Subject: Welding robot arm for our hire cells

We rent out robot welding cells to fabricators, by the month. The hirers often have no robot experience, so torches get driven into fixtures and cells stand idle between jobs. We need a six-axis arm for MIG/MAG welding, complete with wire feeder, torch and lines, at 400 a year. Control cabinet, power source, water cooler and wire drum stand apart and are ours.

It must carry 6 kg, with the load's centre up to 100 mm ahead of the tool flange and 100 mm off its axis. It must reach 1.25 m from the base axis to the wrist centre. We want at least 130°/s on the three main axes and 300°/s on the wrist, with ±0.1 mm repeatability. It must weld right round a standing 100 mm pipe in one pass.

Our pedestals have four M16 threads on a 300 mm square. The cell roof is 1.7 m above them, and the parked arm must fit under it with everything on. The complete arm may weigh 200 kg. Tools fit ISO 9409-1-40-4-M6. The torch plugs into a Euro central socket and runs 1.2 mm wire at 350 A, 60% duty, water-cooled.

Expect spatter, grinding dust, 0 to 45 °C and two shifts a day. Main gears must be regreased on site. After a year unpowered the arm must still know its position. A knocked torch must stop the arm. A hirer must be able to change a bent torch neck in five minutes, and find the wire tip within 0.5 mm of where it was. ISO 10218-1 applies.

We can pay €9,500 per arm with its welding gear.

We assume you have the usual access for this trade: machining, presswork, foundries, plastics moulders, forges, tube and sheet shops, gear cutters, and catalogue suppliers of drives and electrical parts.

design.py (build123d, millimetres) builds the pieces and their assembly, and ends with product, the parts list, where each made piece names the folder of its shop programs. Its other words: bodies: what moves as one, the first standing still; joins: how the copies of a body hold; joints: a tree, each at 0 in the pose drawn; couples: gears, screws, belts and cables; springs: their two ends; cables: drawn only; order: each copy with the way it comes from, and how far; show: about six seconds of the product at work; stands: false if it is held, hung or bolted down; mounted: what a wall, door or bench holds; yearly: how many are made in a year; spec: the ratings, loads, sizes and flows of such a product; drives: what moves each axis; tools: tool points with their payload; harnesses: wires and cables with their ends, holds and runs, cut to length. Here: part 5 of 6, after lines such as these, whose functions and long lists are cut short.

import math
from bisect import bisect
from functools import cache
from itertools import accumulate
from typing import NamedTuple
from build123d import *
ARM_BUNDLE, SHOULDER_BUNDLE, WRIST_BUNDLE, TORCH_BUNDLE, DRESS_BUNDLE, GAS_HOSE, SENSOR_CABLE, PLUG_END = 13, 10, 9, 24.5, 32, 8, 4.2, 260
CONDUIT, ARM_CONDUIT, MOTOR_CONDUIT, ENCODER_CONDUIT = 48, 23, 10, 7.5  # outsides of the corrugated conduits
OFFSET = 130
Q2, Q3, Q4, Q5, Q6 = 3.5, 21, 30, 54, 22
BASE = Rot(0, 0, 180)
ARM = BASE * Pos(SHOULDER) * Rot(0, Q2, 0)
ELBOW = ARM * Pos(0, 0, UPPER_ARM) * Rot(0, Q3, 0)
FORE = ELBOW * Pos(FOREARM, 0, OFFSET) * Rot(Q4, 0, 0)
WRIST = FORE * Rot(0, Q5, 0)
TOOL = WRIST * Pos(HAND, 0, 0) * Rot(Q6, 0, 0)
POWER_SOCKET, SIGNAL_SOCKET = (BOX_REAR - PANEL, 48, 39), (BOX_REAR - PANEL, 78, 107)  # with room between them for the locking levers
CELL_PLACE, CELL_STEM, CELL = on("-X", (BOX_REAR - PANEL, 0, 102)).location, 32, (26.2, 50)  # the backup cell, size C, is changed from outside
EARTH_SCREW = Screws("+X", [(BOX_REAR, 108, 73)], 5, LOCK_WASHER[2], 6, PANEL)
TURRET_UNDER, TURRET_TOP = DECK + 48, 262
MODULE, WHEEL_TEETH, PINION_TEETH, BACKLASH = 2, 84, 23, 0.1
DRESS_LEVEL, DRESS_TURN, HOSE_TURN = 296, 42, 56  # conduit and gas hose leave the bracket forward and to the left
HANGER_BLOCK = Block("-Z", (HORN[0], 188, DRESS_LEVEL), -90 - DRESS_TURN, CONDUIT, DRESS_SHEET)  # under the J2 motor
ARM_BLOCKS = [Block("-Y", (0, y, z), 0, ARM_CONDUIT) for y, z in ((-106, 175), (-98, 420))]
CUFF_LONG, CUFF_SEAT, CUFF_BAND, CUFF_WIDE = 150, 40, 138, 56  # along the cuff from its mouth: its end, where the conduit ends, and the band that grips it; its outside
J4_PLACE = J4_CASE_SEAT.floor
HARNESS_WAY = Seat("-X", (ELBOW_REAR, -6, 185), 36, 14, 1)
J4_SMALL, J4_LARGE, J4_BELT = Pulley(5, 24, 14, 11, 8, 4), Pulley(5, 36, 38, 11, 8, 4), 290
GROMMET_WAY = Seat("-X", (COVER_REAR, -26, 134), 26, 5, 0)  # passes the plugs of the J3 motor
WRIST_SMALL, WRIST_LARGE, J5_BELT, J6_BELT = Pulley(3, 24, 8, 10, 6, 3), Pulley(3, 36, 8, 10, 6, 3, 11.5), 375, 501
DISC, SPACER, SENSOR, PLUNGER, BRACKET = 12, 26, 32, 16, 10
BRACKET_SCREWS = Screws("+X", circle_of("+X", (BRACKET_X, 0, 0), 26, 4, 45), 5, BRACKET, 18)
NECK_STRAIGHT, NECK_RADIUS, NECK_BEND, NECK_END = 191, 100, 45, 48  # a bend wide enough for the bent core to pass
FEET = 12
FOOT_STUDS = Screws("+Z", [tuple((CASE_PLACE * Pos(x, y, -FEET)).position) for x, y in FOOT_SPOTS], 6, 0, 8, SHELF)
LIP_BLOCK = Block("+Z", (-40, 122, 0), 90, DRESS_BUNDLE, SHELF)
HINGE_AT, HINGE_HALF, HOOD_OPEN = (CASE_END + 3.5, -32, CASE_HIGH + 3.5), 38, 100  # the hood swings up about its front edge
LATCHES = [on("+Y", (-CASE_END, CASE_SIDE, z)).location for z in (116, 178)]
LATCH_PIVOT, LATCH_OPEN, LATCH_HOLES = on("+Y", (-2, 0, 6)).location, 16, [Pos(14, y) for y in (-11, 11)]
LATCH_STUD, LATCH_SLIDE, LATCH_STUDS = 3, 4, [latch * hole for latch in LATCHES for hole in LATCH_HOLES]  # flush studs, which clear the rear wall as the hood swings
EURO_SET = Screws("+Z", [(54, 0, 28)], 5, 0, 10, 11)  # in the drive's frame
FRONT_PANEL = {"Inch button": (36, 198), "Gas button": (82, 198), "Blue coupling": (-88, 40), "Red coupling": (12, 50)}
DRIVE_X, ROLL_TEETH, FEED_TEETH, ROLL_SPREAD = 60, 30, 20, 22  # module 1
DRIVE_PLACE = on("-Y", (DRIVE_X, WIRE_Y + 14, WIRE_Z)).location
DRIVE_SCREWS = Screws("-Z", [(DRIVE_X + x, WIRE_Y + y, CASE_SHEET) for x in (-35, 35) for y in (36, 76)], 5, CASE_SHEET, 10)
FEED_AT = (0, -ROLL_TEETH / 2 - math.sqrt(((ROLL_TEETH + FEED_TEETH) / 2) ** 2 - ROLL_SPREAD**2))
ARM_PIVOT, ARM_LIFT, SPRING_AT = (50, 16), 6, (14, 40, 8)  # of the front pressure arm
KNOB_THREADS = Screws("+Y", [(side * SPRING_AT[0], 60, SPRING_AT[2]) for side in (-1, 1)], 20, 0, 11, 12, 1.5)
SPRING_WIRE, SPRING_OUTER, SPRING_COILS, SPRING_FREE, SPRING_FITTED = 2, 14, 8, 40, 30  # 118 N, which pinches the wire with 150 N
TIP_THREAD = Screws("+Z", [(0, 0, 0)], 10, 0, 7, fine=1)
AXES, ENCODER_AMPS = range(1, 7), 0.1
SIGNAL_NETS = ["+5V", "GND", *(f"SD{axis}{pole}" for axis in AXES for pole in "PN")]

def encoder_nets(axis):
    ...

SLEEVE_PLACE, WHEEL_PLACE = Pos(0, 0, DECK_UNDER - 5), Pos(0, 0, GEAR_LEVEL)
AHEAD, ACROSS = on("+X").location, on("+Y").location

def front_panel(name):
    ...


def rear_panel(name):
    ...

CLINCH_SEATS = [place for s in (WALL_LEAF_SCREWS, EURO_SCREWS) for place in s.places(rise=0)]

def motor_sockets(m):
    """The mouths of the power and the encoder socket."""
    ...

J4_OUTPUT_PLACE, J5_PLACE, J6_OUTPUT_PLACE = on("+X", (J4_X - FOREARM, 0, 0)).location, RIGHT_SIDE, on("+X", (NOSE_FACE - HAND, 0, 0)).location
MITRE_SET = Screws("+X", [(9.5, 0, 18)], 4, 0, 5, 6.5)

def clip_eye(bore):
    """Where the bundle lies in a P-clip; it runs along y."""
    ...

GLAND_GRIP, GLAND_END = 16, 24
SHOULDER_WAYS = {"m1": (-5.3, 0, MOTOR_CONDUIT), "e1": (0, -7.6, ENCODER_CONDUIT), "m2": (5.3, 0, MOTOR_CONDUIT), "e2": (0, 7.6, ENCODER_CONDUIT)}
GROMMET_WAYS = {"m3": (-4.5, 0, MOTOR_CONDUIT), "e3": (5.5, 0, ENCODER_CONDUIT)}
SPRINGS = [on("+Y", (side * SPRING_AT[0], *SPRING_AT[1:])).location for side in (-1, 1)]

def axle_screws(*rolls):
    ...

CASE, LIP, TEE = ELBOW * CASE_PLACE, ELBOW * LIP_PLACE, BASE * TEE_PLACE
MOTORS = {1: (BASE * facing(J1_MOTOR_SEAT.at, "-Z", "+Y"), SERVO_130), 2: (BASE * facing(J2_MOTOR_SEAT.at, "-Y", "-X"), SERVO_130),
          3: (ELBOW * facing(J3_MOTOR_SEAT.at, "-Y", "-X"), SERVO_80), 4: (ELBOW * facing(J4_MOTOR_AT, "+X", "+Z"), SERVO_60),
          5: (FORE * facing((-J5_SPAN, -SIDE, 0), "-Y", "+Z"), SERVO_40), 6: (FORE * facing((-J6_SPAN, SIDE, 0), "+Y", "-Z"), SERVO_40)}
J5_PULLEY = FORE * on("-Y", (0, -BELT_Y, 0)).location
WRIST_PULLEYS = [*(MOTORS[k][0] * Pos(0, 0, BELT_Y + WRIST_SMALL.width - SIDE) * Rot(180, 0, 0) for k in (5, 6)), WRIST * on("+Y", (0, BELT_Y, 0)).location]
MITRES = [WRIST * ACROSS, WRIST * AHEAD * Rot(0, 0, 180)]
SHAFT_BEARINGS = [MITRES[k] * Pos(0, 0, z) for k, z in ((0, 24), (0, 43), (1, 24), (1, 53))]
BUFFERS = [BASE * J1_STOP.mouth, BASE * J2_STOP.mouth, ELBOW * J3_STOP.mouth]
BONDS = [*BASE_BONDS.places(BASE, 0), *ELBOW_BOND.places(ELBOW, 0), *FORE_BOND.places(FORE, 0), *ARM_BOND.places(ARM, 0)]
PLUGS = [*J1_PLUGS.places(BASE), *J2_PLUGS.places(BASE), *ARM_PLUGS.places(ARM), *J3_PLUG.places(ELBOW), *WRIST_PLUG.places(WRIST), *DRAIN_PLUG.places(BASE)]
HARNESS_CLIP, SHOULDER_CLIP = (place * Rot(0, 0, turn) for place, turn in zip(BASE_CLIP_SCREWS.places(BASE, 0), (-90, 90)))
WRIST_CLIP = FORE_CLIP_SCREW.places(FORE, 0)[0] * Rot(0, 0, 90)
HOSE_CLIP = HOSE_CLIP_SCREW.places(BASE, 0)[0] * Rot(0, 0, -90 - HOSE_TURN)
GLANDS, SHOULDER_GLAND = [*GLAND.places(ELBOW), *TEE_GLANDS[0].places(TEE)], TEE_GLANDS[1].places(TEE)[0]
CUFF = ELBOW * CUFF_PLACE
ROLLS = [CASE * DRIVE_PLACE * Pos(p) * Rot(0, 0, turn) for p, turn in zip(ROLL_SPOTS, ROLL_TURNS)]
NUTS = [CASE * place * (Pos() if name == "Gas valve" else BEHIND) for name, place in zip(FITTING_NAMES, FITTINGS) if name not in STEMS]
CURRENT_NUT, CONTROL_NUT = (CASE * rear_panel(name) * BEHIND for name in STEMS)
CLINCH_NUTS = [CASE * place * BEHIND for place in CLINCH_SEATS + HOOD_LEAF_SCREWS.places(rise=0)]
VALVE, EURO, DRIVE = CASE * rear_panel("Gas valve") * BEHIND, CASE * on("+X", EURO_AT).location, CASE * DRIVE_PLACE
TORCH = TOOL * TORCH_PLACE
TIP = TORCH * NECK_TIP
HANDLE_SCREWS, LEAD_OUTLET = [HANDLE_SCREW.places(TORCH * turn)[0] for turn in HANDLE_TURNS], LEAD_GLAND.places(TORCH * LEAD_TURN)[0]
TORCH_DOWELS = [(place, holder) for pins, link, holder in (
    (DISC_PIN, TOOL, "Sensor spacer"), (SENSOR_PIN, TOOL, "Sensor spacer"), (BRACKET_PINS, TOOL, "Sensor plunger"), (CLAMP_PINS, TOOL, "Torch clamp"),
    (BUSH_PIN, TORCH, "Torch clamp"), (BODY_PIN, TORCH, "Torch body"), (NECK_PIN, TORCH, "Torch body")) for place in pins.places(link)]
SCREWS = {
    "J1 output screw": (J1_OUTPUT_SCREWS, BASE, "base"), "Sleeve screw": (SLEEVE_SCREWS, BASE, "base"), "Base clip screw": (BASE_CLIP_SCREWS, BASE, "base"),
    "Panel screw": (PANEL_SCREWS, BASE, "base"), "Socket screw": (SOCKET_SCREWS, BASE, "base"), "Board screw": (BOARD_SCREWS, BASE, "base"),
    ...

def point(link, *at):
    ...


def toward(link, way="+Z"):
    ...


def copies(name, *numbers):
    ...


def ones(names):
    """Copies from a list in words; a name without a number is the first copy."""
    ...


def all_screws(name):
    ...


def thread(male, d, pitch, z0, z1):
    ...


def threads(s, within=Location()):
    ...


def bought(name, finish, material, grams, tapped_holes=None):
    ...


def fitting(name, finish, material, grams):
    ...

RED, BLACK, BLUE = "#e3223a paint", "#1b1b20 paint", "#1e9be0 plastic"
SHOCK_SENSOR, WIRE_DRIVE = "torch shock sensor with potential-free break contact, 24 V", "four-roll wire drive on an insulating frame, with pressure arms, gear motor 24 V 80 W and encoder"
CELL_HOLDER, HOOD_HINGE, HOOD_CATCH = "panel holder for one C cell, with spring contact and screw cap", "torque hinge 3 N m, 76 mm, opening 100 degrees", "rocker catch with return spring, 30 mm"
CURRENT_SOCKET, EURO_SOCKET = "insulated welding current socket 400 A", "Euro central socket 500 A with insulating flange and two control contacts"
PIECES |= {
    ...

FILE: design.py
    **{name: bought(f"two-screw pipe clamp DIN 3015-1, {bore} mm, ribbed bore", "black plastic", "PA6", grams)
       for name, bore, grams in (("Arm clamp", ARM_CONDUIT, 35), ("Dress clamp", DRESS_BUNDLE, 55), ("Conduit clamp", CONDUIT, 70))},
    "Conduit cuff": bought(f"end cuff for {CONDUIT} mm corrugated conduit", "black rubber", "TPU", 140),
    "Cuff band": bought("cable tie 9 x 300, natural", "white plastic", "PA66", 4) | {"flexible": True},
    "Hose clip": bought(f"cushioned P-clip DIN 3016, {GAS_HOSE} mm", "zinc steel", "steel", 8),
    "Cable gland": bought("split conduit gland M32 x 1.5, IP66, for NW 17", "black plastic", "PA6", 22, [thread(True, 32, 1.5, 0, -10)]),
    "Shoulder gland": bought("split gland M32 x 1.5 with four-hole seal", "black plastic", "PA6", 22, [thread(True, 32, 1.5, 0, -10)]),
    "Grommet": bought("slit two-hole grommet 26 x 4", "black rubber", "rubber", 4),
    "J4 belt": bought(f"toothed belt HTD {J4_BELT}-5M-9", "black rubber", "rubber CR", 11),
    "J5 belt": bought(f"toothed belt HTD {J5_BELT}-3M-9", "black rubber", "rubber CR", 9),
    "J6 belt": bought(f"toothed belt HTD {J6_BELT}-3M-9", "black rubber", "rubber CR", 12),
    "Mitre gear": bought("mitre gear, module 1, 25 teeth, hardened and lapped", "steel", "steel", 26, threads(MITRE_SET)),
    "Shock sensor": bought(SHOCK_SENSOR, "#1e9be0 paint", "aluminium", 380),
    "Sensor plunger": bought(SHOCK_SENSOR, "aluminium", "aluminium", 120, threads(BRACKET_SCREWS, AHEAD * Pos(0, 0, DISC + SPACER))),
    "Neck ring": bought("spatter ring for a 22 mm torch neck", "#1e6fc0 rubber", "silicone", 4),
    "Neck potting": bought("glass-filled epoxy casting resin, class H", "#e8e6e0 plastic", "resin", 9),
    "Tip holder": bought("tip holder with gas diffuser, M6", "copper", "copper", 34, [thread(True, TIP_THREAD.size, 1, 0, -TIP_THREAD.length), thread(True, 16, 1, 14, 0), thread(False, 6, 1, 32, 23)]),
    "Contact tip": bought("contact tip M6, 1.2 mm", "copper", "copper", 12, [thread(True, 6, 1, 32, 25)]),
    "Gas nozzle": bought("conical gas nozzle with insulating bush, 15 mm", "copper", "copper", 60, [thread(False, 16, 1, 0, 14)]),
    "Insulating foot": bought("stand-off insulator M6, 24 x 12", "black plastic", "PA6-GF30", 14, [thread(True, 6, 1, 0, -FOOT_STUDS.length), thread(False, 6, 1, FEET, FEET - 8)]),
    "Hood catch": bought(HOOD_CATCH, "chrome", "zinc", 9), "Catch rocker": bought(HOOD_CATCH, "chrome", "zinc", 12),
    "Wall leaf": bought(HOOD_HINGE, BLACK, "zinc", 45), "Hood leaf": bought(HOOD_HINGE, BLACK, "zinc", 38),
    **{f"{name} pressure arm": bought(WIRE_DRIVE, "aluminium", "aluminium", 50, threads(axle_screws(k))) for name, k in (("Rear", 2), ("Front", 3))},
    "Pressure knob": bought("pressure knob M20 x 1.5 of the wire drive", "black plastic", "PA6-GF30", 9, [thread(True, 20, 1.5, -4, -21)]),
    "Pressure spring": bought(f"compression spring {SPRING_WIRE} x {SPRING_OUTER}, free length {SPRING_FREE}, {SPRING_COILS} active coils", "steel", "spring steel", 9),
    "Wire drive": bought(WIRE_DRIVE, "dark grey plastic", "PA6-GF30", 2900, threads(DRIVE_SCREWS, DRIVE_PLACE) + threads(axle_screws(0, 1)) + threads(KNOB_THREADS) + threads(EURO_SET)),
    "Feed pinion": bought(WIRE_DRIVE, "steel", "steel", 45), "Feed roll": bought("geared feed roll 30 mm, V groove for 1.2 mm wire", "steel", "steel", 90),
    "Euro socket": bought(EURO_SOCKET, "brass", "brass", 225, [thread(True, 33, 2, 24, 8)]), "Euro flange": bought(EURO_SOCKET, "black plastic", "PA6-GF30 V0", 35),
    "Torch plug": bought("Euro central plug 500 A with two control pins, nut and kink guard", "black plastic", "brass", 340, [thread(False, 33, 2, 11, 24)]),
    "Inch button": fitting("push button 24 V 2 A, red", "#d0304a plastic", "PA6", 12), "Gas button": fitting("push button 24 V 2 A, green", "#2f9e78 plastic", "PA6", 12),
    "Red coupling": fitting("bulkhead water coupling DN 5, red", "#d8402e plastic", "brass", 60),
    "Blue coupling": fitting("bulkhead water coupling DN 5, blue", "#2a6fc0 plastic", "brass", 60),
    "Current socket": bought(CURRENT_SOCKET, "brass", "brass", 90), "Current insulator": bought(CURRENT_SOCKET, "black plastic", "PA6-GF30 V0", 35, [thread(True, 30, 1.5, 0, -16)]),
    "Current socket nut": bought("lock nut M30 x 1.5", "black plastic", "PA6-GF30 V0", 4, [thread(False, 30, 1.5, 0, 7)]),
    "Control socket": bought("panel socket M17, 12 poles, 5 A", "nickel", "brass", 20, [thread(True, 17, 1, 0, -12)]),
    "Control socket nut": bought("lock nut M17 x 1", "nickel", "brass", 6, [thread(False, 17, 1, 0, 4)]), "Sensor socket": fitting("panel socket M12, 4 poles", "nickel", "brass", 14),
    "Wire inlet": fitting("insulating wire inlet coupling with guide tube", "black plastic", "PA6-GF30", 20),
    "Gas valve": fitting("solenoid gas valve 24 V 6 W", "black plastic", "brass", 140),
}

BODIES = {
    "base": ones("Base"),
    "turret": ones("Turret, J1 reducer case, Wheel bearing outer, Sleeve seal, J1 motor, J2 reducer case, J2 motor, J1 O-ring, J2 O-ring, Dress bracket, Conduit clamp, Hose clip")
    + copies("Motor O-ring", 1, 2) + copies("Stop buffer", 1, 2) + copies("Stop pin", 1, 2) + copies("Grease plug", 1, 2, 3, 4) + ones("Cable tee, Tee seal, Cable gland-2, Shoulder gland"),
    "upper arm": ones("Upper arm, J2 reducer carrier, J3 reducer carrier") + copies("Carrier O-ring", 1, 2) + copies("Grease plug", 5, 6) + ones("Arm clamp-1, Arm clamp-2, Bond washer-7"),
    "elbow": ones("Elbow housing, J3 reducer case, J3 motor, J3 O-ring, J3 motor O-ring, Stop buffer-3, Stop pin-3, Grease plug-7, Cable gland, J4 reducer case, J4 bearing outer, "
                  "J4 belt, J4 motor plate, J4 motor, Elbow cover, Grommet, Feeder riser, Feeder plate, Dress clamp, Feeder tray, Wall leaf, Wire drive, Euro socket, "
                  "Euro flange, Current insulator, Current socket nut, Control socket nut, Sensor socket, Motor gasket, Bond washer-5, Outlet set screw, Tray gusset-1, Tray gusset-2, "
                  "Torch plug, Inch button, Gas button, Current socket, Control socket, Wire inlet, Gas valve, Conduit cuff, Cuff band")
    + copies("Motor spacer", 1, 2, 3) + copies("Cover spacer", 1, 2, 3) + copies("Insulating foot", 1, 2, 3, 4) + copies("Clinch nut", 1, 2, 3, 4, 5)
    + copies("Pressure knob", 1, 2) + copies("Pressure spring", 1, 2) + copies("Red coupling", 1, 2) + copies("Blue coupling", 1, 2) + copies("Panel nut", *range(1, len(NUTS) + 1)),
    "forearm": ones("Forearm, J4 reducer output, J4 hub, J4 sleeve, Wrist clip, J5 motor, J6 motor, J5 belt, J6 belt, J5 reducer case, J5 bearing outer, Bearing cap, "
                    "Trunnion seal, J5 input flange, Bond washer-6") + copies("Input bearing outer", 1, 2) + copies("Side cover", 1, 2) + copies("Wrist motor plate", 1, 2),
    "wrist": ones("Wrist body, J5 reducer output, Trunnion, J5 bearing inner, Bevel cartridge, J6 reducer case, Cross shaft seal, Grease plug-8") + copies("Shaft bearing outer", 1, 2, 3, 4),
    "tool": ones("Tool flange, J6 reducer output, Flange dowel, Insulating disc, Sensor spacer, Shock sensor, Sensor plunger, Torch bracket, Torch clamp, Torch handle, "
                 "Torch bush, Torch body, Current nipple, Neck nut, Nut core, Neck ring, Neck foot, Neck O-ring, Liner tube, Neck potting, Neck sleeve, Swan neck, "
                 "Neck head, Neck insulator, Tip holder, Contact tip, Gas nozzle, Liner collet, Liner O-ring, Cable guard, Handle band, Lead gland") + copies("Handle screw", 1, 2, 3)
    + copies("Screw bush", 1, 2, 3, 4) + copies("Hose nipple", 1, 2, 3) + copies("Port O-ring", 1, 2) + copies("Current tube", 1, 2) + copies("Torch dowel", *range(1, len(TORCH_DOWELS) + 1)),
    "J1 centre": ones("Centre wheel, J1 reducer input, Wheel bearing inner"),
    "J1 rotor": ones("J1 rotor, J1 pinion, Pinion set screw"),
    "J2 rotor": ones("J2 rotor, J2 reducer input"),
    "J3 rotor": ones("J3 rotor, J3 reducer input"),
    "J4 input": ones("J4 shaft, J4 wave generator, J4 bearing inner, J4 pulley, J4 key, J4 set screw-1"),
    "J4 rotor": ones("J4 rotor, J4 motor pulley, J4 set screw-2"),
    "J5 input": ones("J5 wave generator, J5 pulley, J5 key, Wrist set screw-4") + copies("Input bearing inner", 1, 2),
    "J5 rotor": ones("J5 rotor, Wrist pulley-1, Wrist set screw-1"),
    "J6 input": ones("J6 shaft, J6 wave generator, Mitre gear-2, Mitre set screw-2") + copies("Shaft bearing inner", 3, 4),
    "J6 cross shaft": ones("Cross shaft, Cross shaft key, Mitre gear-1, Mitre set screw-1, Wrist pulley-3, Wrist set screw-3") + copies("Shaft bearing inner", 1, 2),
    "J6 rotor": ones("J6 rotor, Wrist pulley-2, Wrist set screw-2"),
    "feed": ones("Feed pinion"),
    "pressure arm 1": ones("Rear pressure arm"), "pressure arm 2": ones("Front pressure arm"),
    "hood": ones("Feeder hood, Hood leaf") + copies("Clinch nut", 6, 7) + copies("Hood catch", 1, 2) + copies("Catch stud", 1, 2, 3, 4) + copies("Catch nut", 1, 2, 3, 4),
    **{f"catch {k}": copies("Catch rocker", k) for k in (1, 2)},
    **{f"roll {k}": copies("Feed roll", k) for k in (1, 2, 3, 4)},
}
for name, (_, _, body) in SCREWS.items():
    BODIES[body] += all_screws(name)


def hinge(name, carrier, moves, place, way="+Z", limits=None, pose=0):
    travel = {"range": [end - pose for end in limits]} if limits else {}
    return {"name": name, "type": "hinge", "on": carrier, "moves": moves, "at": point(place, 0, 0, 0), "axis": toward(place, way), **travel}


def spindle(body, carrier, place, way="+Z"):
    return hinge(body, carrier, body, place, way)


# Limits count from the upright upper arm and the level forearm; forward and down are positive.
# J3 ends at -100, as the feeder's clamp would meet the J2 drive at -109. The torch meets the forearm at J5 115 unless J6 has first turned it
# to the side. J6 has what a pipe needs and little more, as it winds the torch cable.
TORCH_ASIDE = -90
JOINTS = [
    hinge("J1", "base", "turret", BASE * Pos(0, 0, TURRET_UNDER), "+Z", (-170, 170)),
    hinge("J2", "turret", "upper arm", ARM * Pos(0, -45, 0), "+Y", (-90, 155), Q2),
    hinge("J3", "upper arm", "elbow", ELBOW * Pos(0, -45, 0), "+Y", (-100, 83), Q3),
    hinge("J4", "elbow", "forearm", ELBOW * J4_PLACE, "+Z", (-180, 180), Q4),
    hinge("J5", "forearm", "wrist", WRIST, "+Y", (-135, 135), Q5) | {"after": {"J6": TORCH_ASIDE - Q6}},
    hinge("J6", "wrist", "tool", TOOL * Pos(-16, 0, 0), "+X", (-200, 200), Q6),
    spindle("J1 centre", "turret", BASE * WHEEL_PLACE), spindle("J1 rotor", "turret", MOTORS[1][0], "-Z"),
    spindle("J2 rotor", "turret", MOTORS[2][0], "-Z"), spindle("J3 rotor", "elbow", MOTORS[3][0], "-Z"),
    spindle("J4 input", "elbow", ELBOW * J4_PLACE), spindle("J4 rotor", "elbow", MOTORS[4][0]),
    spindle("J5 input", "forearm", FORE * J5_PLACE, "-Z"), spindle("J5 rotor", "forearm", MOTORS[5][0], "-Z"),
    spindle("J6 input", "wrist", SHAFT_BEARINGS[2]), spindle("J6 cross shaft", "wrist", SHAFT_BEARINGS[0]), spindle("J6 rotor", "forearm", MOTORS[6][0]),
    spindle("feed", "elbow", DRIVE * Pos(FEED_AT)),
    *(hinge(f"pressure arm {k}", "elbow", f"pressure arm {k}", DRIVE * Pos(side * ARM_PIVOT[0], ARM_PIVOT[1], 7), way, (0, ARM_LIFT)) for k, side, way in ((1, -1, "+Z"), (2, 1, "-Z"))),
    *(spindle(f"roll {k}", "elbow" if k < 3 else f"pressure arm {k - 2}", place) for k, place in enumerate(ROLLS, 1)),
    hinge("hood", "elbow", "hood", CASE * Pos(HINGE_AT), "+Y", (0, HOOD_OPEN)) | {"after": {"catch 1": LATCH_OPEN, "catch 2": LATCH_OPEN}, "holds_by": ones("Wall leaf, Hood leaf")},
    *(hinge(f"catch {k}", "hood", f"catch {k}", CASE * place * LATCH_PIVOT, "+Z", (0, LATCH_OPEN)) | {"holds_by": ones(f"Hood catch-{k}, Catch rocker-{k}")} for k, place in enumerate(LATCHES, 1)),
]
PRESSURE_SPRINGS = [{"copy": f"Pressure spring-{k}", "from": [f"pressure arm {k}", point(DRIVE * place, 0, 0, 0)], "to": ["elbow", point(DRIVE * place, 0, 0, SPRING_FITTED)]}
                    for k, place in enumerate(SPRINGS, 1)]


def couple(follows, drive, between, **how):
    return {"follows": follows, "drive": drive, "between": ones(between), **how}


COUPLES = [
    couple("J1 centre", "J1", "J1 reducer input, J1 reducer carrier", ratio=-32.54, unit=True),
    couple("J1 rotor", "J1 centre", "J1 pinion, Centre wheel", ratio=-WHEEL_TEETH / PINION_TEETH),
    couple("J2 rotor", "J2", "J2 reducer input, J2 reducer carrier", ratio=145.61, unit=True),
    couple("J3 rotor", "J3", "J3 reducer input, J3 reducer carrier", ratio=-105, unit=True),
    couple("J4 input", "J4", "J4 wave generator, J4 reducer output", ratio=51, unit=True),
    couple("J4 rotor", "J4 input", "J4 motor pulley, J4 pulley", belt="J4 belt-1"),
    couple("J5 input", "J5", "J5 wave generator, J5 reducer output", ratio=-50, unit=True),
    couple("J5 rotor", "J5 input", "Wrist pulley-1, J5 pulley", belt="J5 belt-1"),
    couple("J6 input", "J6", "J6 wave generator, J6 reducer output", ratio=-50, unit=True),
    couple("J6 cross shaft", "J6 input", "Mitre gear-1, Mitre gear-2", ratio=-1),
    couple("J6 rotor", "J6 cross shaft", "Wrist pulley-2, Wrist pulley-3", belt="J6 belt-1"),
    *(couple(f"roll {k}", "feed", f"Feed roll-{k}, Feed pinion", ratio=-FEED_TEETH / ROLL_TEETH) for k in (1, 2)),
    *(couple(f"roll {k + 2}", f"roll {k}", f"Feed roll-{k + 2}, Feed roll-{k}", ratio=-1) for k in (1, 2)),
]
# Rated and peak N m: the lesser of the reducer's rating and of what the motor gives through it
DRIVES = [{"joint": f"J{axis}", "by": ones(f"J{axis} motor, J{axis} rotor"), "rated": rated, "peak": peak, "speed": speed, "brake": True, **({"with": "J5"} if axis == 6 else {})}
          for axis, rated, peak, speed in ((1, 430, 1200, 150), (2, 555, 1500, 160), (3, 167, 412, 170), (4, 34, 98, 340), (5, 16, 39, 340), (6, 7, 23, 520))]
DRIVES.append({"joint": "feed", "by": ones("Wire drive, Feed pinion"), "rated": 2, "peak": 4, "speed": 1750})
JOINS = [[*ones(pair), how] for pair, how in (
    ("Wheel bearing inner, Centre wheel", "press"), ("Sleeve seal, Turret", "press"),
    ("J4 bearing inner, J4 shaft", "press"), ("J4 sleeve, J4 hub", "glue"),
    ("J5 bearing inner, Trunnion", "press"), ("Trunnion seal, Bearing cap", "press"), ("Cross shaft seal, Trunnion", "press"), ("Flange dowel, Tool flange", "press"),
    ("J6 wave generator, J6 shaft", "glue"), ("Torch clamp, Torch bush", "clamp"), ("Neck ring, Neck foot", "press"), ("Tee seal, Cable tee", "press"), ("Grommet, Elbow cover", "snap"),
    ("Handle band, Torch handle", "clamp"), ("Cuff band, Conduit cuff", "clamp"),
    *((f"Shaft bearing inner-{k}, {'Cross shaft' if k < 3 else 'J6 shaft'}", "press") for k in (1, 2, 3, 4)),
    *((f"Shaft bearing outer-{k}, {'Trunnion' if k < 3 else 'Bevel cartridge'}", "glue") for k in (1, 2, 3, 4)),  # slip fits, with retaining compound
    *((f"Input bearing outer-{k}, J5 input flange", "press") for k in (1, 2)), *((f"Input bearing inner-{k}, J5 wave generator", "glue") for k in (1, 2)),
    *((f"Stop pin-{k}, {'Turret' if k < 3 else 'Elbow housing'}", "press") for k in (1, 2, 3)), ("Motor gasket, J4 motor", "glue"),
    *((f"Torch dowel-{k}, {holder}", "press") for k, (_, holder) in enumerate(TORCH_DOWELS, 1)), ("Torch bush, Torch body", "glue"), ("Nut core, Neck nut", "press"),
    *((f"{tube}, Neck {end}", "solder") for tube in ("Liner tube", *copies("Current tube", 1, 2)) for end in ("foot", "head")),  # silver braze in the head, tin-silver solder in the cool foot
    ("Neck potting, Neck foot", "glue"), ("Neck potting, Swan neck", "glue"), ("Neck insulator, Swan neck", "glue"), ("Neck insulator, Neck head", "glue"),  # heat-curing epoxy
    *((f"Tray gusset-{k}, Feeder tray", "weld") for k in (1, 2)),  # TIG stitches to wall and lip
    *((f"Catch stud-{k}, Feeder hood", "press") for k in (1, 2, 3, 4)),
    *((f"Clinch nut-{k}, Feeder {'hood' if k > len(CLINCH_SEATS) else 'tray'}", "press") for k in range(1, len(CLINCH_NUTS) + 1)))]


def put(names, link=None, way="+Z", travel=60):
    return {"put": ones(names) if isinstance(names, str) else names, **({"from": toward(link, way), "travel": travel} if link else {})}


def fasten(name):
    pattern, link, _ = SCREWS[name]
    return put(all_screws(name), link, pattern.way, pattern.length + 6)


def from_above(name, place, travel):
    """Down into the feeder's tray, then along its own axis."""
    return {"put": ones(name), "path": [[travel * c for c in toward(place)], [240 * c for c in toward(CASE)]]}


def group(name, *steps):
    return {"group": name, "steps": list(steps)}


def end_stop(k):
    return [put(f"Stop buffer-{k}", BUFFERS[k - 1]), put(f"Stop pin-{k}", BUFFERS[k - 1], travel=70)]


def dowels(*numbers):
    return put(copies("Torch dowel", *numbers), TORCH_DOWELS[numbers[0] - 1][0], travel=12)


def threaded(name, over):
    return {"put": ones(name), "along": ones(over)[0]}


def bevel_set(name, k, shaft, housing):
    """A wrist shaft with its bearings and mitre gear, slid into its housing."""
    place = MITRES[k - 1]
    rings = lambda n: f"Shaft bearing inner-{n}, Shaft bearing outer-{n}"
    return group(name, put(shaft), put(rings(2 * k - 1), place, "-Z", 30), put(rings(2 * k), place, "+Z", 40), put(f"Mitre gear-{k}", place, "-Z", 30),
                 put(f"Mitre set screw-{k}", place, "+X", 15), put(housing, place, "+Z", 70))


# An endless belt is slipped over its pulleys and tensioned by sliding the motor's plate
def wrist_drive(axis):
    place, k = MOTORS[axis][0], axis - 4
    return [group(f"J{axis} drive", put(f"J{axis} motor, J{axis} rotor"), put(f"Wrist motor plate-{k}", place, "+Z", 40), fasten(f"J{axis} motor screw"),
                  put(f"Wrist pulley-{k}", place, "+Z", 30), put(f"Wrist set screw-{k}", place, "+X", 45)),
            put(f"@J{axis} drive", place, "+Z", 130), fasten(f"J{axis} plate screw"), {"put": ones(f"J{axis} belt"), "in_place": "wound"}]


ORDER = [
    put("Base"),
    group("J1 gear", put("J1 reducer case, J1 reducer carrier, J1 reducer input"), put("J1 O-ring", BASE), put("Centre wheel", BASE), fasten("Wheel screw"),
          put("Wheel bearing inner, Wheel bearing outer", BASE)),
    group("turret", put("Turret"), put("Sleeve seal", BASE, "-Z", 90), put("@J1 gear", BASE, "-Z", 90), fasten("J1 case screw"),
          *end_stop(1)),
    put("Sump O-ring", BASE), put("Grease plug-9", PLUGS[8]), put("@turret", BASE, "+Z", 90), fasten("J1 output screw"),
    group("sleeve", put("J1 sleeve"), put("Sleeve O-ring", BASE, "+Z", 170)), put("@sleeve", BASE, "-Z", 280), fasten("Sleeve screw"),
    put(copies("Grease plug", 1, 2), BASE), group("tee", put("Cable tee"), put("Tee seal", BASE, "-Z")),
    {"put": ["@tee"], "path": [[0, 0, 17], [160 * c for c in toward(BASE, "-X")]]}, fasten("Tee screw"),
    group("J1 drive", put("J1 motor, J1 rotor"), put("Motor O-ring-1", BASE, "-Z", 70), put("J1 pinion", BASE, "-Z"), put("Pinion set screw", BASE, "-X")),
    put("@J1 drive", BASE, "+Z", 360), fasten("J1 motor screw"),
    group("J2 gear", put("J2 reducer case, J2 reducer carrier, J2 reducer input"), put("J2 O-ring", BASE, "+Y", 130)),
    put("@J2 gear", BASE, "-Y", 230), fasten("J2 case screw"),
    group("J2 drive", put("J2 motor, J2 rotor"), put("Motor O-ring-2", BASE, "-Y", 70)),
    put("@J2 drive", BASE, "+Y", 100), fasten("J2 motor screw"), fasten("J2 gear screw"), put(copies("Grease plug", 3, 4), PLUGS[2], travel=180),
    *end_stop(2),
    group("upper arm", put("Upper arm"), put(copies("Carrier O-ring", 1, 2), ARM, "+Y")),
    put("@upper arm", ARM, "-Y", 110), fasten("J2 output screw"), fasten("Blanking screw"),
    group("J3 gear", put("J3 reducer case, J3 reducer carrier, J3 reducer input"), put("J3 O-ring", ELBOW, "+Y", 100)),
    group("J3 drive", put("J3 motor, J3 rotor"), put("J3 motor O-ring", ELBOW, "-Y")),
    group("J4 gear", put("J4 reducer case, J4 reducer output, J4 wave generator"), put("J4 shaft", ELBOW, "-X"), fasten("J4 shaft screw")),
    group("J4 drive", put("J4 motor, J4 rotor"), put("J4 motor plate", ELBOW, "+X"), fasten("J4 motor screw"), put("J4 motor pulley", ELBOW, "+X"),
          put("J4 set screw-2", ELBOW)),
    group("elbow", put("Elbow housing"), put("@J3 gear", ELBOW, "-Y", 140), fasten("J3 case screw"), put("Grease plug-7", PLUGS[6]),
          put("@J3 drive", ELBOW, "+Y", 100), fasten("J3 motor screw"), fasten("J3 gear screw"), *end_stop(3),
          put("@J4 gear", ELBOW, "+X", 190), fasten("J4 case screw"), put("J4 bearing inner, J4 bearing outer", ELBOW, "-X"),
          put("J4 key", ELBOW, "+Y", 10), put("J4 pulley", ELBOW, "-X"), put("J4 set screw-1", ELBOW, "+Y"), put(copies("Motor spacer", 1, 2, 3), ELBOW, "-X"),
          put(copies("Cover spacer", 1, 2, 3), ELBOW, "-X"), put("@J4 drive", ELBOW, "-X", 130), fasten("J4 plate screw"), {"put": ones("J4 belt"), "in_place": "wound"}),
    put("@elbow", ELBOW, "+Y", 90), fasten("J3 output screw"), put(copies("Grease plug", 5, 6), ARM, "-Y"),
    group("J4 hub", put("J4 hub"), put("J4 sleeve", FORE, "-X")),
    put("@J4 hub", FORE, "+X", 200), fasten("J4 output screw"), put("Forearm", FORE, "+X"), fasten("Root screw"),
    group("wrist", put("Wrist body"), put("Grease plug-8", PLUGS[7])),
    put("@wrist", FORE, "+X", 110), put("J5 reducer case, J5 reducer output, J5 wave generator", FORE, "-Y"), fasten("J5 case screw"), fasten("J5 output screw"),
    bevel_set("trunnion", 1, "Cross shaft", "Trunnion"), put("@trunnion", FORE, "+Y"), fasten("Trunnion screw"),
    group("cap", put("Bearing cap"), put("Trunnion seal", FORE, "+Y")), put("@cap", FORE, "+Y"), fasten("Cap screw"),
    put("J5 bearing inner, J5 bearing outer", FORE, "+Y"), put("Cross shaft seal", FORE, "+Y"),
    group("input flange", put("J5 input flange"), *(put(f"Input bearing inner-{k}, Input bearing outer-{k}", FORE, way, 20) for k, way in ((1, "+Y"), (2, "-Y")))),
    put("@input flange", FORE, "-Y"), fasten("J5 flange screw"), put("J5 key", J5_PULLEY, "+X", 10), put("Cross shaft key", MITRES[0], "+X", 10),
    bevel_set("cartridge", 2, "J6 shaft", "Bevel cartridge"), put("@cartridge", WRIST, "+X", 80),
    put("J6 reducer case, J6 reducer output, J6 wave generator", WRIST, "+X"), fasten("J6 case screw"), put("Tool flange", TOOL, "+X"), fasten("Flange screw"),
    put("J5 pulley", J5_PULLEY), put("Wrist set screw-4", J5_PULLEY, "+X"), put("Wrist pulley-3", WRIST_PULLEYS[2]), put("Wrist set screw-3", WRIST_PULLEYS[2], "+X"),
    *wrist_drive(5), *wrist_drive(6),
    group("panel", put("Connector plate"), put("Power socket, Signal socket", BASE, "-X"), fasten("Socket screw"), put(copies("Board spacer", 1, 2, 3, 4), BASE, "+X"),
          put("Backup board", BASE, "+X"), fasten("Board screw"), put("Earth lock washer", BASE, "+X"), fasten("Earth screw"),
          put("Cell holder", BASE, "-X"), put("Holder nut", BASE, "+X")),
    put(copies("Bond washer", 1, 2, 3, 4), BASE, "-Z"), fasten("Base bond screw"), put("Bond washer-5", BONDS[4]), fasten("Elbow bond screw"),
    put("Bond washer-7", BONDS[6]), fasten("Arm bond screw"), put("Bond washer-6", BONDS[5]), fasten("Forearm bond screw"),
    put(copies("Cable gland", 1, 2), ELBOW, "-Y"), put("Shoulder gland", SHOULDER_GLAND), put("Harness clip, Shoulder clip", BASE, "-Z"), fasten("Base clip screw"),
    put(copies("Arm clamp", 1, 2), ARM, "-Y"), fasten("Arm clip screw"), put("Wrist clip", FORE, "+Y", 80), fasten("Wrist clip screw"),
    put("@panel", BASE, "-X"), fasten("Panel screw"), put("Backup cell", BASE, "-X"), put("Holder cap", BASE, "-X"),
    put("Motor gasket", ELBOW, "-X"), put("Elbow cover", ELBOW, "-X", 170), fasten("Elbow cover screw"), put("Grommet", ELBOW, "-X"),
    put("Side cover-1", FORE, "+Y"), fasten("Left cover screw"), put("Side cover-2", FORE, "-Y"), fasten("Right cover screw"),
    put("Feeder riser", ELBOW), put("Feeder plate", ELBOW, "+Z", 90), fasten("Feeder plate screw"), put(copies("Insulating foot", 1, 2, 3, 4), ELBOW),
    *(group(f"rolls {k}", put(f"Feed roll-{k}"), put(f"Feed roll-{k + 2}", CASE, "+Z", 20)) for k in (1, 2)),
    group("wire drive", put("Wire drive, Feed pinion, Rear pressure arm, Front pressure arm"), *(put(f"@rolls {k}", CASE, "-Y", 30) for k in (1, 2)),
          fasten("Roll screw"), fasten("Rear roll screw"), fasten("Front roll screw"), put(copies("Pressure spring", 1, 2), CASE), put(copies("Pressure knob", 1, 2), CASE)),

    group("tray", put("Feeder tray"), put(copies("Tray gusset", 1, 2), CASE, "+Z", 240)),
    group("feeder", put("@tray"), *(from_above(f"Clinch nut-{k}", place, 10) for k, place in enumerate(CLINCH_NUTS[:len(CLINCH_SEATS)], 1)),
          put("Inch button, Gas button, Red coupling-1, Blue coupling-1", CASE, "+X"),
          put("Red coupling-2, Blue coupling-2, Current socket, Current insulator, Control socket, Sensor socket, Wire inlet", CASE, "-X", 170),
          from_above("Current socket nut", CURRENT_NUT, 30), from_above("Control socket nut", CONTROL_NUT, 30), from_above("Gas valve", VALVE, 40),
          *(from_above(f"Panel nut-{k}", place, 160 if k == len(NUTS) else 30) for k, place in enumerate(NUTS, 1)),
          put("@wire drive", CASE, "+Z", 240), fasten("Drive screw"), put("Euro socket, Euro flange", CASE, "+X"), fasten("Euro socket screw"), put("Outlet set screw", DRIVE)),
    put("@feeder", CASE), put(all_screws("Foot screw"), CASE, "+Z", 240),
    group("hood", put("Feeder hood"), put(copies("Clinch nut", 6, 7), CASE, "-Z", 20), put(copies("Catch stud", 1, 2, 3, 4), CASE, "-Y", 20)),
    put("@hood", CASE, "+Z", 240), put("Wall leaf, Hood leaf", CASE), fasten("Wall leaf screw"), fasten("Hood leaf screw"),
    *({"put": ones(f"Hood catch-{k}, Catch rocker-{k}"), "path": [[LATCH_SLIDE * c for c in toward(CASE, "-X")], [30 * c for c in toward(CASE, "+Y")]]} for k in (1, 2)),
    put(copies("Catch nut", 1, 2, 3, 4), CASE, "+Y", 20),
    put("Flange dowel", TOOL, "+X"), put("Insulating disc", TOOL, "+X"),
    group("spacer", put("Sensor spacer"), dowels(1), dowels(2), put(copies("Screw bush", 1, 2, 3, 4), TOOL, "+X")),
    put("@spacer", TOOL, "+X"), fasten("Disc screw"), put("Shock sensor, Sensor plunger", TOOL, "+X"), fasten("Sensor screw"), dowels(3, 4),
    group("torch holder", put("Torch clamp"), dowels(5, 6), dowels(7), put("Torch bracket", TOOL), fasten("Clamp screw")),
    put("@torch holder", TOOL, "+X"), fasten("Bracket screw"),
    group("liner", put("Liner collet"), put("Liner O-ring", TORCH)),
    group("torch", put("Torch body"), dowels(8), dowels(9), put("Torch bush", TORCH, travel=80), put("@liner", TORCH, "-Z"), put("Hose nipple-3", TORCH, "-Z"),
          put("Current nipple, Hose nipple-1, Hose nipple-2", TORCH, "-Z")),
    group("handle", put("Torch handle"), put("Handle band", TORCH, "-Z"), put("Cable guard", TORCH, "-Z"), put("Lead gland", LEAD_OUTLET)),
    put("@torch", TORCH, "-Z", 62), fasten("Pinch screw"), put("Torch plug", EURO), put("@handle", TORCH, "-Z", 40),
    *(put(f"Handle screw-{k}", place, travel=14) for k, place in enumerate(HANDLE_SCREWS, 1)),
    group("neck nut", put("Neck nut"), put("Nut core", TORCH, "-Z")),
    # The three bent copper tubes are brazed into the head and swung into the bent outer tube from its tip. The bare foot slides on straight
    # and is soldered; its socket is then cast full, while a jig holds the neck true
    group("core", put("Neck head"), put("Liner tube, Current tube-1, Current tube-2", TIP, "-Z", 20)),
    group("neck", put("Swan neck"), {"put": ones("Neck sleeve"), "in_place": "threaded"},
          put("@core", TIP, travel=80) | {"turn": {"at": point(TORCH, 0, NECK_RADIUS + 35, NECK_STRAIGHT - 15), "axis": toward(TORCH, "-X"), "angle": NECK_BEND}},
          put("Neck foot", TORCH, "-Z"), {"put": ones("Neck potting"), "in_place": "poured"}, threaded("@neck nut", "Swan neck"), threaded("Neck ring", "Neck potting"),
          put("Neck O-ring", TORCH, "-Z"), put(copies("Port O-ring", 1, 2), TORCH, "-Z"),
          put("Neck insulator", TIP), put("Tip holder", TIP), put("Contact tip", TIP), put("Gas nozzle", TIP, travel=70)),
    put("@neck", TORCH),
    put("Dress bracket", BASE, "+Y"), fasten("Dress bracket screw"), put("Conduit clamp-1, Hose clip-1", BASE, "-Z"), fasten("Hanger screw"), fasten("Hose clip screw"),
    group("cuff", put("Conduit cuff"), put("Cuff band", CUFF)), put("@cuff", BASE, "+Y"), put("Dress clamp", LIP), fasten("Dress clip screw"),
]


# ======== Wiring
# Supplies, all from the control cabinet or the welding set, which stand apart:
#   200 V three-phase, a servo amplifier for each axis, by the power socket: J1 and J2 8 A (24 peak), J3 4.2 A (13), J4 1.6 A (5), J5 and J6 1.1 A (3.3)
#   24 V, a relay output for each brake, in the motor's cable: 0.8 A at most; the brakes close without current
#   5 V 0.6 A and six RS-485 pairs, by the signal socket and the backup board, to the encoders; the 3.6 V cell in the connector plate keeps their turn counts
#   24 V 4 A, by the feeder's control socket: feed motor and its encoder, gas valve, inch and purge buttons
#   welding current 350 A at 60% duty, by the current socket and the Euro socket to the torch
# The cabinet's two-channel stop circuit takes the torque off all amplifiers and drops the brakes. The shock sensor's potential-free break contact
# trips it by the pulse-tested collision input, through a pair and a socket of its own.
# Earth goes from the power socket to plate, base and every motor, and from the base to upper arm, elbow and forearm. The encoders' screens go by their drain wires
# and the board's spacers to the plate, and so to the socket's shell. The feeder's case is insulated from the welding current and from the arm.
# J1 and J4 twist the harness, so it is of loose fine-stranded wires and thin screened cables in sleeves. Wherever it leaves the castings it runs in
# spatter-proof corrugated conduit, which ends in a gland or in the conduit adapter of a plug.
MOTOR_WIRES = {1: (1.5, 8, 0.8), 2: (1.5, 8, 0.8), 3: (0.75, 4.2, 0.45), 4: (0.75, 1.6, 0.3), 5: (0.75, 1.1, 0.25), 6: (0.75, 1.1, 0.25)}  # mm2, A a phase, A brake
BRAKE_WIRE, BOND_WIRE, ENCODER_CABLE = 0.25, "1.5 mm2 flex PTFE green-yellow", 3.2
SHOCK_CORES = [["SHOCK1", "1", "1", "brown", 0.01], ["SHOCK2", "2", "2", "blue", 0.01]]
MOTOR_PLUGS = {130: ("M23 6", "M17 6"), 80: ("M17 6", "M12 6"), 60: ("Micro-Fit 2x3", "JST GH 6"), 40: ("Micro-Fit 2x3", "JST GH 6")}
FEEDER_NETS = {"M+": ("red", 3.3), "M-": ("black", 3.3), "+24V": ("brown", 0.1), "0V": ("blue", 0.3), "ENCA": ("white", 0.01), "ENCB": ("grey", 0.01),
               "VALVE": ("violet", 0.25), "INCH": ("yellow", 0.01), "PURGE": ("green", 0.01)}


def end(copy, by, place, at=(0, 0, 0), out="+Z", row="+X", **more):
    return {"on": ones(copy)[0], "by": by, "at": point(place, *at), "out": toward(place, out), "row": toward(place, row), **more}


def hold(place, way, at=(0, 0, 0), **how):
    return {**how, "at": point(place, *at), "along": toward(place, way)}


def held(copy, place, way="+Y", at=(0, 0, 0)):
    """A hold by a clip, clamp or gland, which closes round the harness when it is laid."""
    return hold(place, way, at, by=ones(copy)[0], after=ones(copy)[0])


def led(link, *spots):
    return [point(link, *p) for p in spots]


def goes_on(eye, x=0, z=0):
    """Where a line leaves the turret for the welding set, behind its clip."""
    tail = eye * Pos(0, -20, 0) * Rot(0, 0, DRESS_TURN / 2) * Pos(0, -90, 0) * Rot(0, 0, DRESS_TURN / 2)
    return {"by": "open", "body": "turret", "at": point(tail, x, 0, z), "out": toward(tail, "+Y"), "row": toward(tail)}


def motor_harness(name, axes, holds, runs, bonds=()):
    """For each axis the motor's wires from the power socket (p to m) and an encoder cable from the backup board (b to e).
    It is made on the bench with its plugs; only the M23 shells go on after threading. Clips, glands and grommet close round it afterwards."""
    ends, wires, cables = {}, [], []
    for k in axes:
        (place, servo), (size, amps, brake) = MOTORS[k], MOTOR_WIRES[k]
        ends[f"p{k}"] = end("Power socket", "ferrule", BASE * Pos(POWER_SOCKET), (12, 56 - 16 * k, 0), "+X", "+Z", pitch=4)
        ends[f"b{k}"] = {"board": "Backup board-1", "ref": f"J{k}", "keyed": "numbered sleeves"}
        for key, mouth, plug in zip("me", motor_sockets(servo), MOTOR_PLUGS[servo.flange]):
            late = {"after": "Elbow cover-1"} if k == 3 else {"fitted_in_place": True} if plug.startswith("M23") else {}
            ends[f"{key}{k}"] = end(f"J{k} motor", plug, place * mouth, row="+Y", keyed="cut to length", **late)
        power = zip(("U", "V", "W", "PE", "BRAKE+", "BRAKE-"), ("red", "white", "black", "green-yellow", "yellow", "blue"), (amps, amps, amps, 0, brake, brake))
        signal = zip(encoder_nets(k), ("red", "black", "blue", "violet", "orange", "grey"), (ENCODER_AMPS, ENCODER_AMPS, 0.02, 0.02, 0.001, 0))
        wires += [[net if net == "PE" else f"J{k} {net}", f"p{k}.{n}", f"m{k}.{n}", f"{size if n < 5 else BRAKE_WIRE} mm2 flex PTFE 600 V {colour}", a]
                  for n, (net, colour, a) in enumerate(power, 1)]
        cables.append({"kind": "6x0.08 screened twisted-pair robot cable", "d": ENCODER_CABLE, "from": f"b{k}", "to": f"e{k}",
                       "cores": [[net, str(n), str(n), colour, a] for n, (net, colour, a) in enumerate(signal, 1)]})
    for link, here, there in bonds:
        ends |= {f"{link} earth": here, f"{link} bond": there}
        wires.append(["PE", f"{link} earth.1", f"{link} bond.1", BOND_WIRE])
    return {"name": name, "after": "Forearm bond screw-1", "ends": ends, "holds": holds, "runs": runs, "wires": wires, "cables": cables}


def bond(name, k, link, out):
    """A ring terminal under an earth screw."""
    head = SCREWS[name][0].places(link)[k - 1]
    return {"on": f"{name}-{k}", "by": "ring M4", "at": point(head, 0, 0, 0), "out": toward(link, out), "row": toward(head)}


def sleeved(*via):
    return {"via": list(via), "cover": "sleeve"}


def ducted(bore, *via):
    return {"via": list(via), "cover": f"conduit {bore}"}


def line(name, kind, d, a, b, *way, holds=None, after=None, **more):
    """One hose or ready-made cable."""
    return {"name": name, **({"after": after} if after else {}), "ends": {"a": a, "b": b}, "holds": holds or {}, "runs": [["a", *way, "b"]],
            "cables": [{"kind": kind, "d": d, "from": "a", "to": "b", **more}]}


def front(name, z, by="fitting", **more):
    return end(name, by, CASE * front_panel(name), (0, 0, z), "+Z" if z > 0 else "-Z", **more)


def rear(name, z, by="fitting", **more):
    return end(f"{name}-{1 + (name in FRONT_PANEL)}", by, CASE * rear_panel(name), (0, 0, z), "+Z" if z > 0 else "-Z", **more)


def feeder_wire(net, a, b):
    colour, amps = FEEDER_NETS[net]
    return [net, a or f"socket.{list(FEEDER_NETS).index(net) + 1}", b, f"{0.5 if amps > 1 else 0.25} mm2 {colour}", amps]


IN_CASE = "Foot screw-1"
HANGER, HOSE_EYE = BASE * HANGER_BLOCK.eye, HOSE_CLIP * clip_eye(GAS_HOSE)
WELDING_CABLE = {"kind": "flex welding cable H01N2-D 70 mm2", "d": 15, "amps": 270}
HARNESSES = [
    # The loops in the base let the connector plate come off far enough for a hand
    motor_harness("Shoulder harness", (1, 2), {
        "base": held("Shoulder clip", SHOULDER_CLIP * clip_eye(SHOULDER_BUNDLE)), "tee": hold(SHOULDER_GLAND, "+Z", (0, 0, -GLAND_GRIP)),
        **{f"{plug} gland": held("Shoulder gland", SHOULDER_GLAND, "+Z", (x, y, GLAND_GRIP)) for plug, (x, y, _) in SHOULDER_WAYS.items()}}, [
        *(sleeved(f"p{k}", 270, *led(BASE, (-190, 85, 70), (-175, 50, 110), (-165, 20, 60)), "base") for k in (1, 2)),
        *([f"b{k}", 280, *led(BASE, (-175, -50, 80), (-165, -10, 110), (-160, 18, 65)), "base"] for k in (1, 2)),
        sleeved("base", 400, *led(BASE, (-30, 11, 45), (0, 9, 110), (0, 7, 270), (0, 14, 305)), "tee"), *(["tee", 33.5, f"{plug} gland"] for plug in SHOULDER_WAYS),
        ducted(7, "m1 gland", 280, *led(BASE, (-15, 160, 320), (-60, 205, 345)), "m1"), ducted(5, "e1 gland", 260, *led(BASE, (-10, 140, 340), (-65, 170, 395)), "e1"),
        ducted(7, "m2 gland", 290, *led(BASE, (-5, 150, 335), (-45, 195, 400)), "m2"), ducted(5, "e2 gland", 330, *led(BASE, (5, 160, 305), (-15, 240, 400)), "e2")]),
    motor_harness("Arm harness", (3, 4, 5, 6), {
        "base": held("Harness clip", HARNESS_CLIP * clip_eye(ARM_BUNDLE)), "turret": held("Cable gland-2", GLANDS[1], "+Z", (0, 0, GLAND_GRIP)),
        "low": held("Arm clamp-1", ARM * ARM_BLOCKS[0].eye), "high": held("Arm clamp-2", ARM * ARM_BLOCKS[1].eye), "gland": held("Cable gland-1", GLANDS[0], "+Z", (0, 0, GLAND_GRIP)),
        **{f"{plug} grommet": held("Grommet", ELBOW * GROMMET_WAY.mouth, "+Z", (x, y, -2)) for plug, (x, y, _) in GROMMET_WAYS.items()},
        "fork": hold(ELBOW * HARNESS_WAY.mouth, "+Z"), "tongue": hold(ELBOW, "+X", (6, 0, OFFSET - 2), tie="J4 motor plate-1"),
        "wrist": held("Wrist clip", WRIST_CLIP * clip_eye(WRIST_BUNDLE))}, [
        *(sleeved(f"p{k}", 260, *led(BASE, (-192, 25, 62), (-180, -25, 100), (-160, -25, 55)), "base") for k in (3, 4, 5, 6)),
        *([f"b{k}", 260, *led(BASE, (-165, -75, 100), (-150, -40, 100), (-175, -20, 55)), "base"] for k in (3, 4, 5, 6)),
        ["elbow earth", 160, *led(BASE, (-130, -40, 85), (-140, -20, 45)), "base"], ["forearm earth", 200, *led(BASE, (-120, -55, 85), (-140, -22, 45)), "base"],
        ["arm earth", 250, *led(BASE, (-30, -82, 90), (-120, -60, 80), (-140, -22, 45)), "base"], ["low", 85, "arm bond"],
        sleeved("base", 455, *led(BASE, (-30, -11, 45), (0, -9, 110), (0, -9, 270), (0, -25, 310)), "turret"),
        ducted(17, "turret", 580, *led(BASE, (10, -160, 318), (80, -220, 345), (150, -200, 450), (164, -146, 550)), "low"),
        ducted(17, "low", 246, "high"),
        ducted(17, "high", 520, *led(ARM, (0, -145, 520)), *led(ELBOW, (30, -205, 50), (100, -195, 150)), "gland"),
        ["gland", 129, *led(ELBOW, (110, -20, 184)), "fork"],
        sleeved("fork", 125, "m3 grommet"), ["fork", 125, "e3 grommet"],
        ducted(7, "m3 grommet", 335, *led(ELBOW, (-140, 40, 80), (-160, 130, 15)), "m3"), ducted(5, "e3 grommet", 360, *led(ELBOW, (-130, 50, 85), (-145, 180, 20)), "e3"),
        ["fork", 105, *led(ELBOW, (5, 15, 182)), "m4"], ["fork", 125, *led(ELBOW, (-12, 12, 182)), "e4"], ["fork", 105, *led(ELBOW, (28, -28, 185), (42, -47, 168)), "elbow bond"],
        ["fork", 175, *led(ELBOW, (-15, -4, 184), (-36, -2, 156), (-15, 0, 130)), "tongue"],
        sleeved("tongue", 365, *led(ELBOW, (120, 0, OFFSET)), "wrist"),
        ["wrist", 165, *led(FORE, (-245, -6, 27), (-200, -6, 27)), "m5"], ["wrist", 170, *led(FORE, (-245, 6, 27), (-200, 12, 27)), "e5"],
        ["wrist", 90, "m6"], ["wrist", 95, "e6"], ["wrist", 90, *led(FORE, (-268, 25, -2)), "forearm bond"]],
        [("elbow", bond("Base bond screw", 2, BASE, "-X"), bond("Elbow bond screw", 1, ELBOW, "+Z")),
         ("forearm", bond("Base bond screw", 3, BASE, "-Y"), bond("Forearm bond screw", 1, FORE, "-Z")),
         ("arm", bond("Base bond screw", 4, BASE, "-Y"), bond("Arm bond screw", 1, ARM, "+Z"))]),
    {"name": "Cell lead", "after": "Holder nut-1", "holds": {},
     "ends": {"cell": end("Cell holder", "solder", BASE * CELL_PLACE, (0, 0, 12 - CELL[1]), "-Z", pitch=8), "board": {"board": "Backup board-1", "ref": "BT1"}},
     "runs": [{"via": ["cell", 145, "board"], "cover": "twisted"}], "wires": [["CELL", "cell.1", "board.1", "AWG24 red", 0.001], ["GND", "cell.2", "board.2", "AWG24 black", 0.001]]},
    {"name": "Signal lead", "after": "Board screw-1", "holds": {},
     "ends": {"socket": end("Signal socket", "ferrule", BASE * Pos(SIGNAL_SOCKET), (12, 0, 0), "+X", "+Y", pitch=3), "board": {"board": "Backup board-1", "ref": "J7"}},
     "runs": [{"via": ["socket", 175, *led(BASE, (-185, 30, 78)), "board"], "cover": "twisted"}],
     "wires": [[net, f"socket.{n}", f"board.{n}", f"AWG24 {('red', 'black', 'blue', 'violet')[n - 1 if n < 3 else 3 - n % 2]}", 6 * ENCODER_AMPS if n < 3 else 0.02]
               for n, net in enumerate(SIGNAL_NETS, 1)]},
    {"name": "Earth bond", "after": "Earth screw-1", "holds": {},
     "ends": {"socket": end("Power socket", "ferrule", BASE * Pos(POWER_SOCKET), (12, 51, 8), "+X", "+Z"),
              "plate": end("Earth screw", "ring M5", EARTH_SCREW.places(BASE)[0], out="-X", row="+Z")},
     "runs": [["socket", 80, *led(BASE, (-208, 80, 62)), "plate"]], "wires": [["PE", "socket.1", "plate.1", "2.5 mm2 flex green-yellow"]]},
    {"name": "Base bond", "after": "Base bond screw-1", "holds": {},
     "ends": {"socket": end("Power socket", "ferrule", BASE * Pos(POWER_SOCKET), (12, -51, 8), "+X", "+Z"), "base": bond("Base bond screw", 1, BASE, "-X")},
     "runs": [["socket", 270, *led(BASE, (-185, 15, 20), (-140, 60, 50), (-125, 25, 95)), "base"]], "wires": [["PE", "socket.1", "base.1", "2.5 mm2 flex green-yellow"]]},
    {"name": "Feeder loom", "after": IN_CASE, "holds": {"fork": hold(CASE, "+X", (-90, 54, 78))},
     "ends": {"socket": rear("Control socket", -12, "solder", pitch=1), "drive": end("Wire drive", "lead", CASE, (DRIVE_X - 31.5, 54, 87), "-X", "+Y", pitch=2),
              "valve": end("Gas valve", "spade 4.8", VALVE, (0, -28, 31), pitch=10), "inch": front("Inch button", -22, "solder", pitch=4),
              "purge": front("Gas button", -22, "solder", pitch=4)},
     "runs": [{"via": ["socket", 55, "fork"], "cover": "sleeve"}, ["fork", 125, "drive"], ["fork", 165, *led(CASE, (-55, 10, 85)), "valve"],
              ["fork", 280, *led(CASE, (20, 40, 170)), "inch"], ["fork", 280, *led(CASE, (20, 75, 170)), "purge"]],
     "wires": [*(feeder_wire(net, None, f"drive.{n}") for n, net in enumerate(list(FEEDER_NETS)[:6], 1)),
               feeder_wire("VALVE", None, "valve.1"), feeder_wire("0V", None, "valve.2"), feeder_wire("+24V", None, "inch.1"), feeder_wire("INCH", None, "inch.2"),
               feeder_wire("+24V", "inch.1", "purge.1"), feeder_wire("PURGE", None, "purge.2")]},
    line("Sensor link", "2x0.25 cable", 4, rear("Sensor socket", -12, "solder", pitch=2), end("Euro flange", "solder", EURO, (0, 19, -6), "+Y", pitch=4),
         390, *led(CASE, (20, 15, 150), (125, -35, 165)), after=IN_CASE, cores=SHOCK_CORES),
    line("Current link", WELDING_CABLE["kind"], WELDING_CABLE["d"], rear("Current socket", -24, "screw"), end("Euro socket", "screw", EURO, (14, 0, -18), "+X", "+Y"),
         405, *led(CASE, (60, 50, 36), (130, 45, 75), (138, 0, 112)), after=IN_CASE, amps=WELDING_CABLE["amps"]),
    line("Gas link", "PU hose 6x4", 6, end("Gas valve", "fitting", VALVE, (0, 0, 46)), end("Euro socket", "fitting", EURO, (0, -14, -18), "-Y"),
         290, *led(CASE, (0, -72, 62), (110, -72, 62)), after=IN_CASE),
    line("Return link", "red PU hose 10x8", 10, rear("Red coupling", -24), front("Red coupling", -24), 295, *led(CASE, (-20, 40, 62), (60, 14, 42)), after=IN_CASE),
    line("Flow link", "blue PU hose 10x8", 10, rear("Blue coupling", -24), front("Blue coupling", -24), 355, *led(CASE, (-70, 10, 24), (-10, -78, 32)), after=IN_CASE),
    line("Torch flow hose", "grey PU hose 7x4", 7, front("Blue coupling", 28), end("Torch plug", "fitting", EURO, (0, -19, 112), "-Y"), 130, *led(CASE, (245, -82, 42))),
    line("Torch return hose", "grey PU hose 7x4", 7, front("Red coupling", 28), end("Torch plug", "fitting", EURO, (19, 0, 112), "+X", "+Y"), 160, *led(CASE, (255, 5, 70))),
    # Torsion-rated lines hang from the feeder past the J2 motor; the red hose and the gas hose run loose beside them
    {"name": "Dress pack",
     "ends": {**{f"{name} in": goes_on(HANGER, x, z) for name, x, z in (("return", 8, 8), ("flow", -8, 8), ("current", -8, -8), ("control", 8, -8), ("sensor", 16, 0))},
              "gas in": goes_on(HOSE_EYE), "gas": rear("Gas valve", 20), "return": rear("Red coupling", 28), "flow": rear("Blue coupling", 28),
              "current": rear("Current socket", 22, "screw"), "control": rear("Control socket", 14, "M17 12", amps=5), "sensor": rear("Sensor socket", 12, "M12 4")},
     "holds": {"hanger": hold(HANGER, "+Y", by="Conduit clamp-1"), "cuff": hold(CUFF, "-Z", (0, 0, CUFF_SEAT + 5), by="Conduit cuff-1"),
               "lip": hold(LIP * LIP_BLOCK.eye, "+Y", by="Dress clamp-1"), "hose": hold(HOSE_EYE, "+Y", by="Hose clip-1"),
               "tape": hold(CUFF, "-Z", (0, (CUFF_WIDE + GAS_HOSE) / 2 + 2, 15), by="tape", on="Conduit cuff-1")},
     "runs": [*([f"{name} in", length, "hanger"] for name, length in {"return": 110, "flow": 119, "current": 119, "control": 110, "sensor": 106}.items()), ["gas in", 112, "hose"],
              ducted(36, "hanger", 1170, *led(BASE, (160, 268, 253), (340, 330, 383), (306, 320, 561), (214, 270, 717)), "cuff"),
              {"via": ["cuff", 515, *led(BASE, (-65, 85, 1070), (-115, 75, 1190), (-155, 100, 1320)), "lip"], "cover": "ties"},
              ["cuff", 740, *led(BASE, (-50, 135, 1090), (-130, 185, 1150), (-145, 175, 1240), (-110, 160, 1350), (-45, 148, 1440)), "return"],
              ["hose", 980, *led(BASE, (95, 355, 330), (105, 390, 500), (70, 335, 720)), "tape"], ["tape", 500, *led(BASE, (-85, 140, 1080), (-150, 125, 1290)), "lip"],
              *(["lip", length, name] for name, length in {"flow": 124, "current": 146, "control": 147, "gas": 187, "sensor": 180}.items())],
     "cables": [{"kind": "red robot PU hose 12x8", "d": 12, "from": "return in", "to": "return"}, {"kind": "blue robot PU hose 12x8", "d": 12, "from": "flow in", "to": "flow"},
                {"kind": "green robot PU hose 8x5", "d": GAS_HOSE, "from": "gas in", "to": "gas"}, {**WELDING_CABLE, "kind": "flex robot welding cable 70 mm2", "from": "current in", "to": "current"},
                {"kind": "2x0.25 robot cable", "from": "sensor in", "to": "sensor", "cores": SHOCK_CORES},
                {"kind": "10x0.5 robot cable", "from": "control in", "to": "control",
                 "cores": [[net, str(n), str(n), *wire] for n, (net, wire) in enumerate(FEEDER_NETS.items(), 1)]}]},
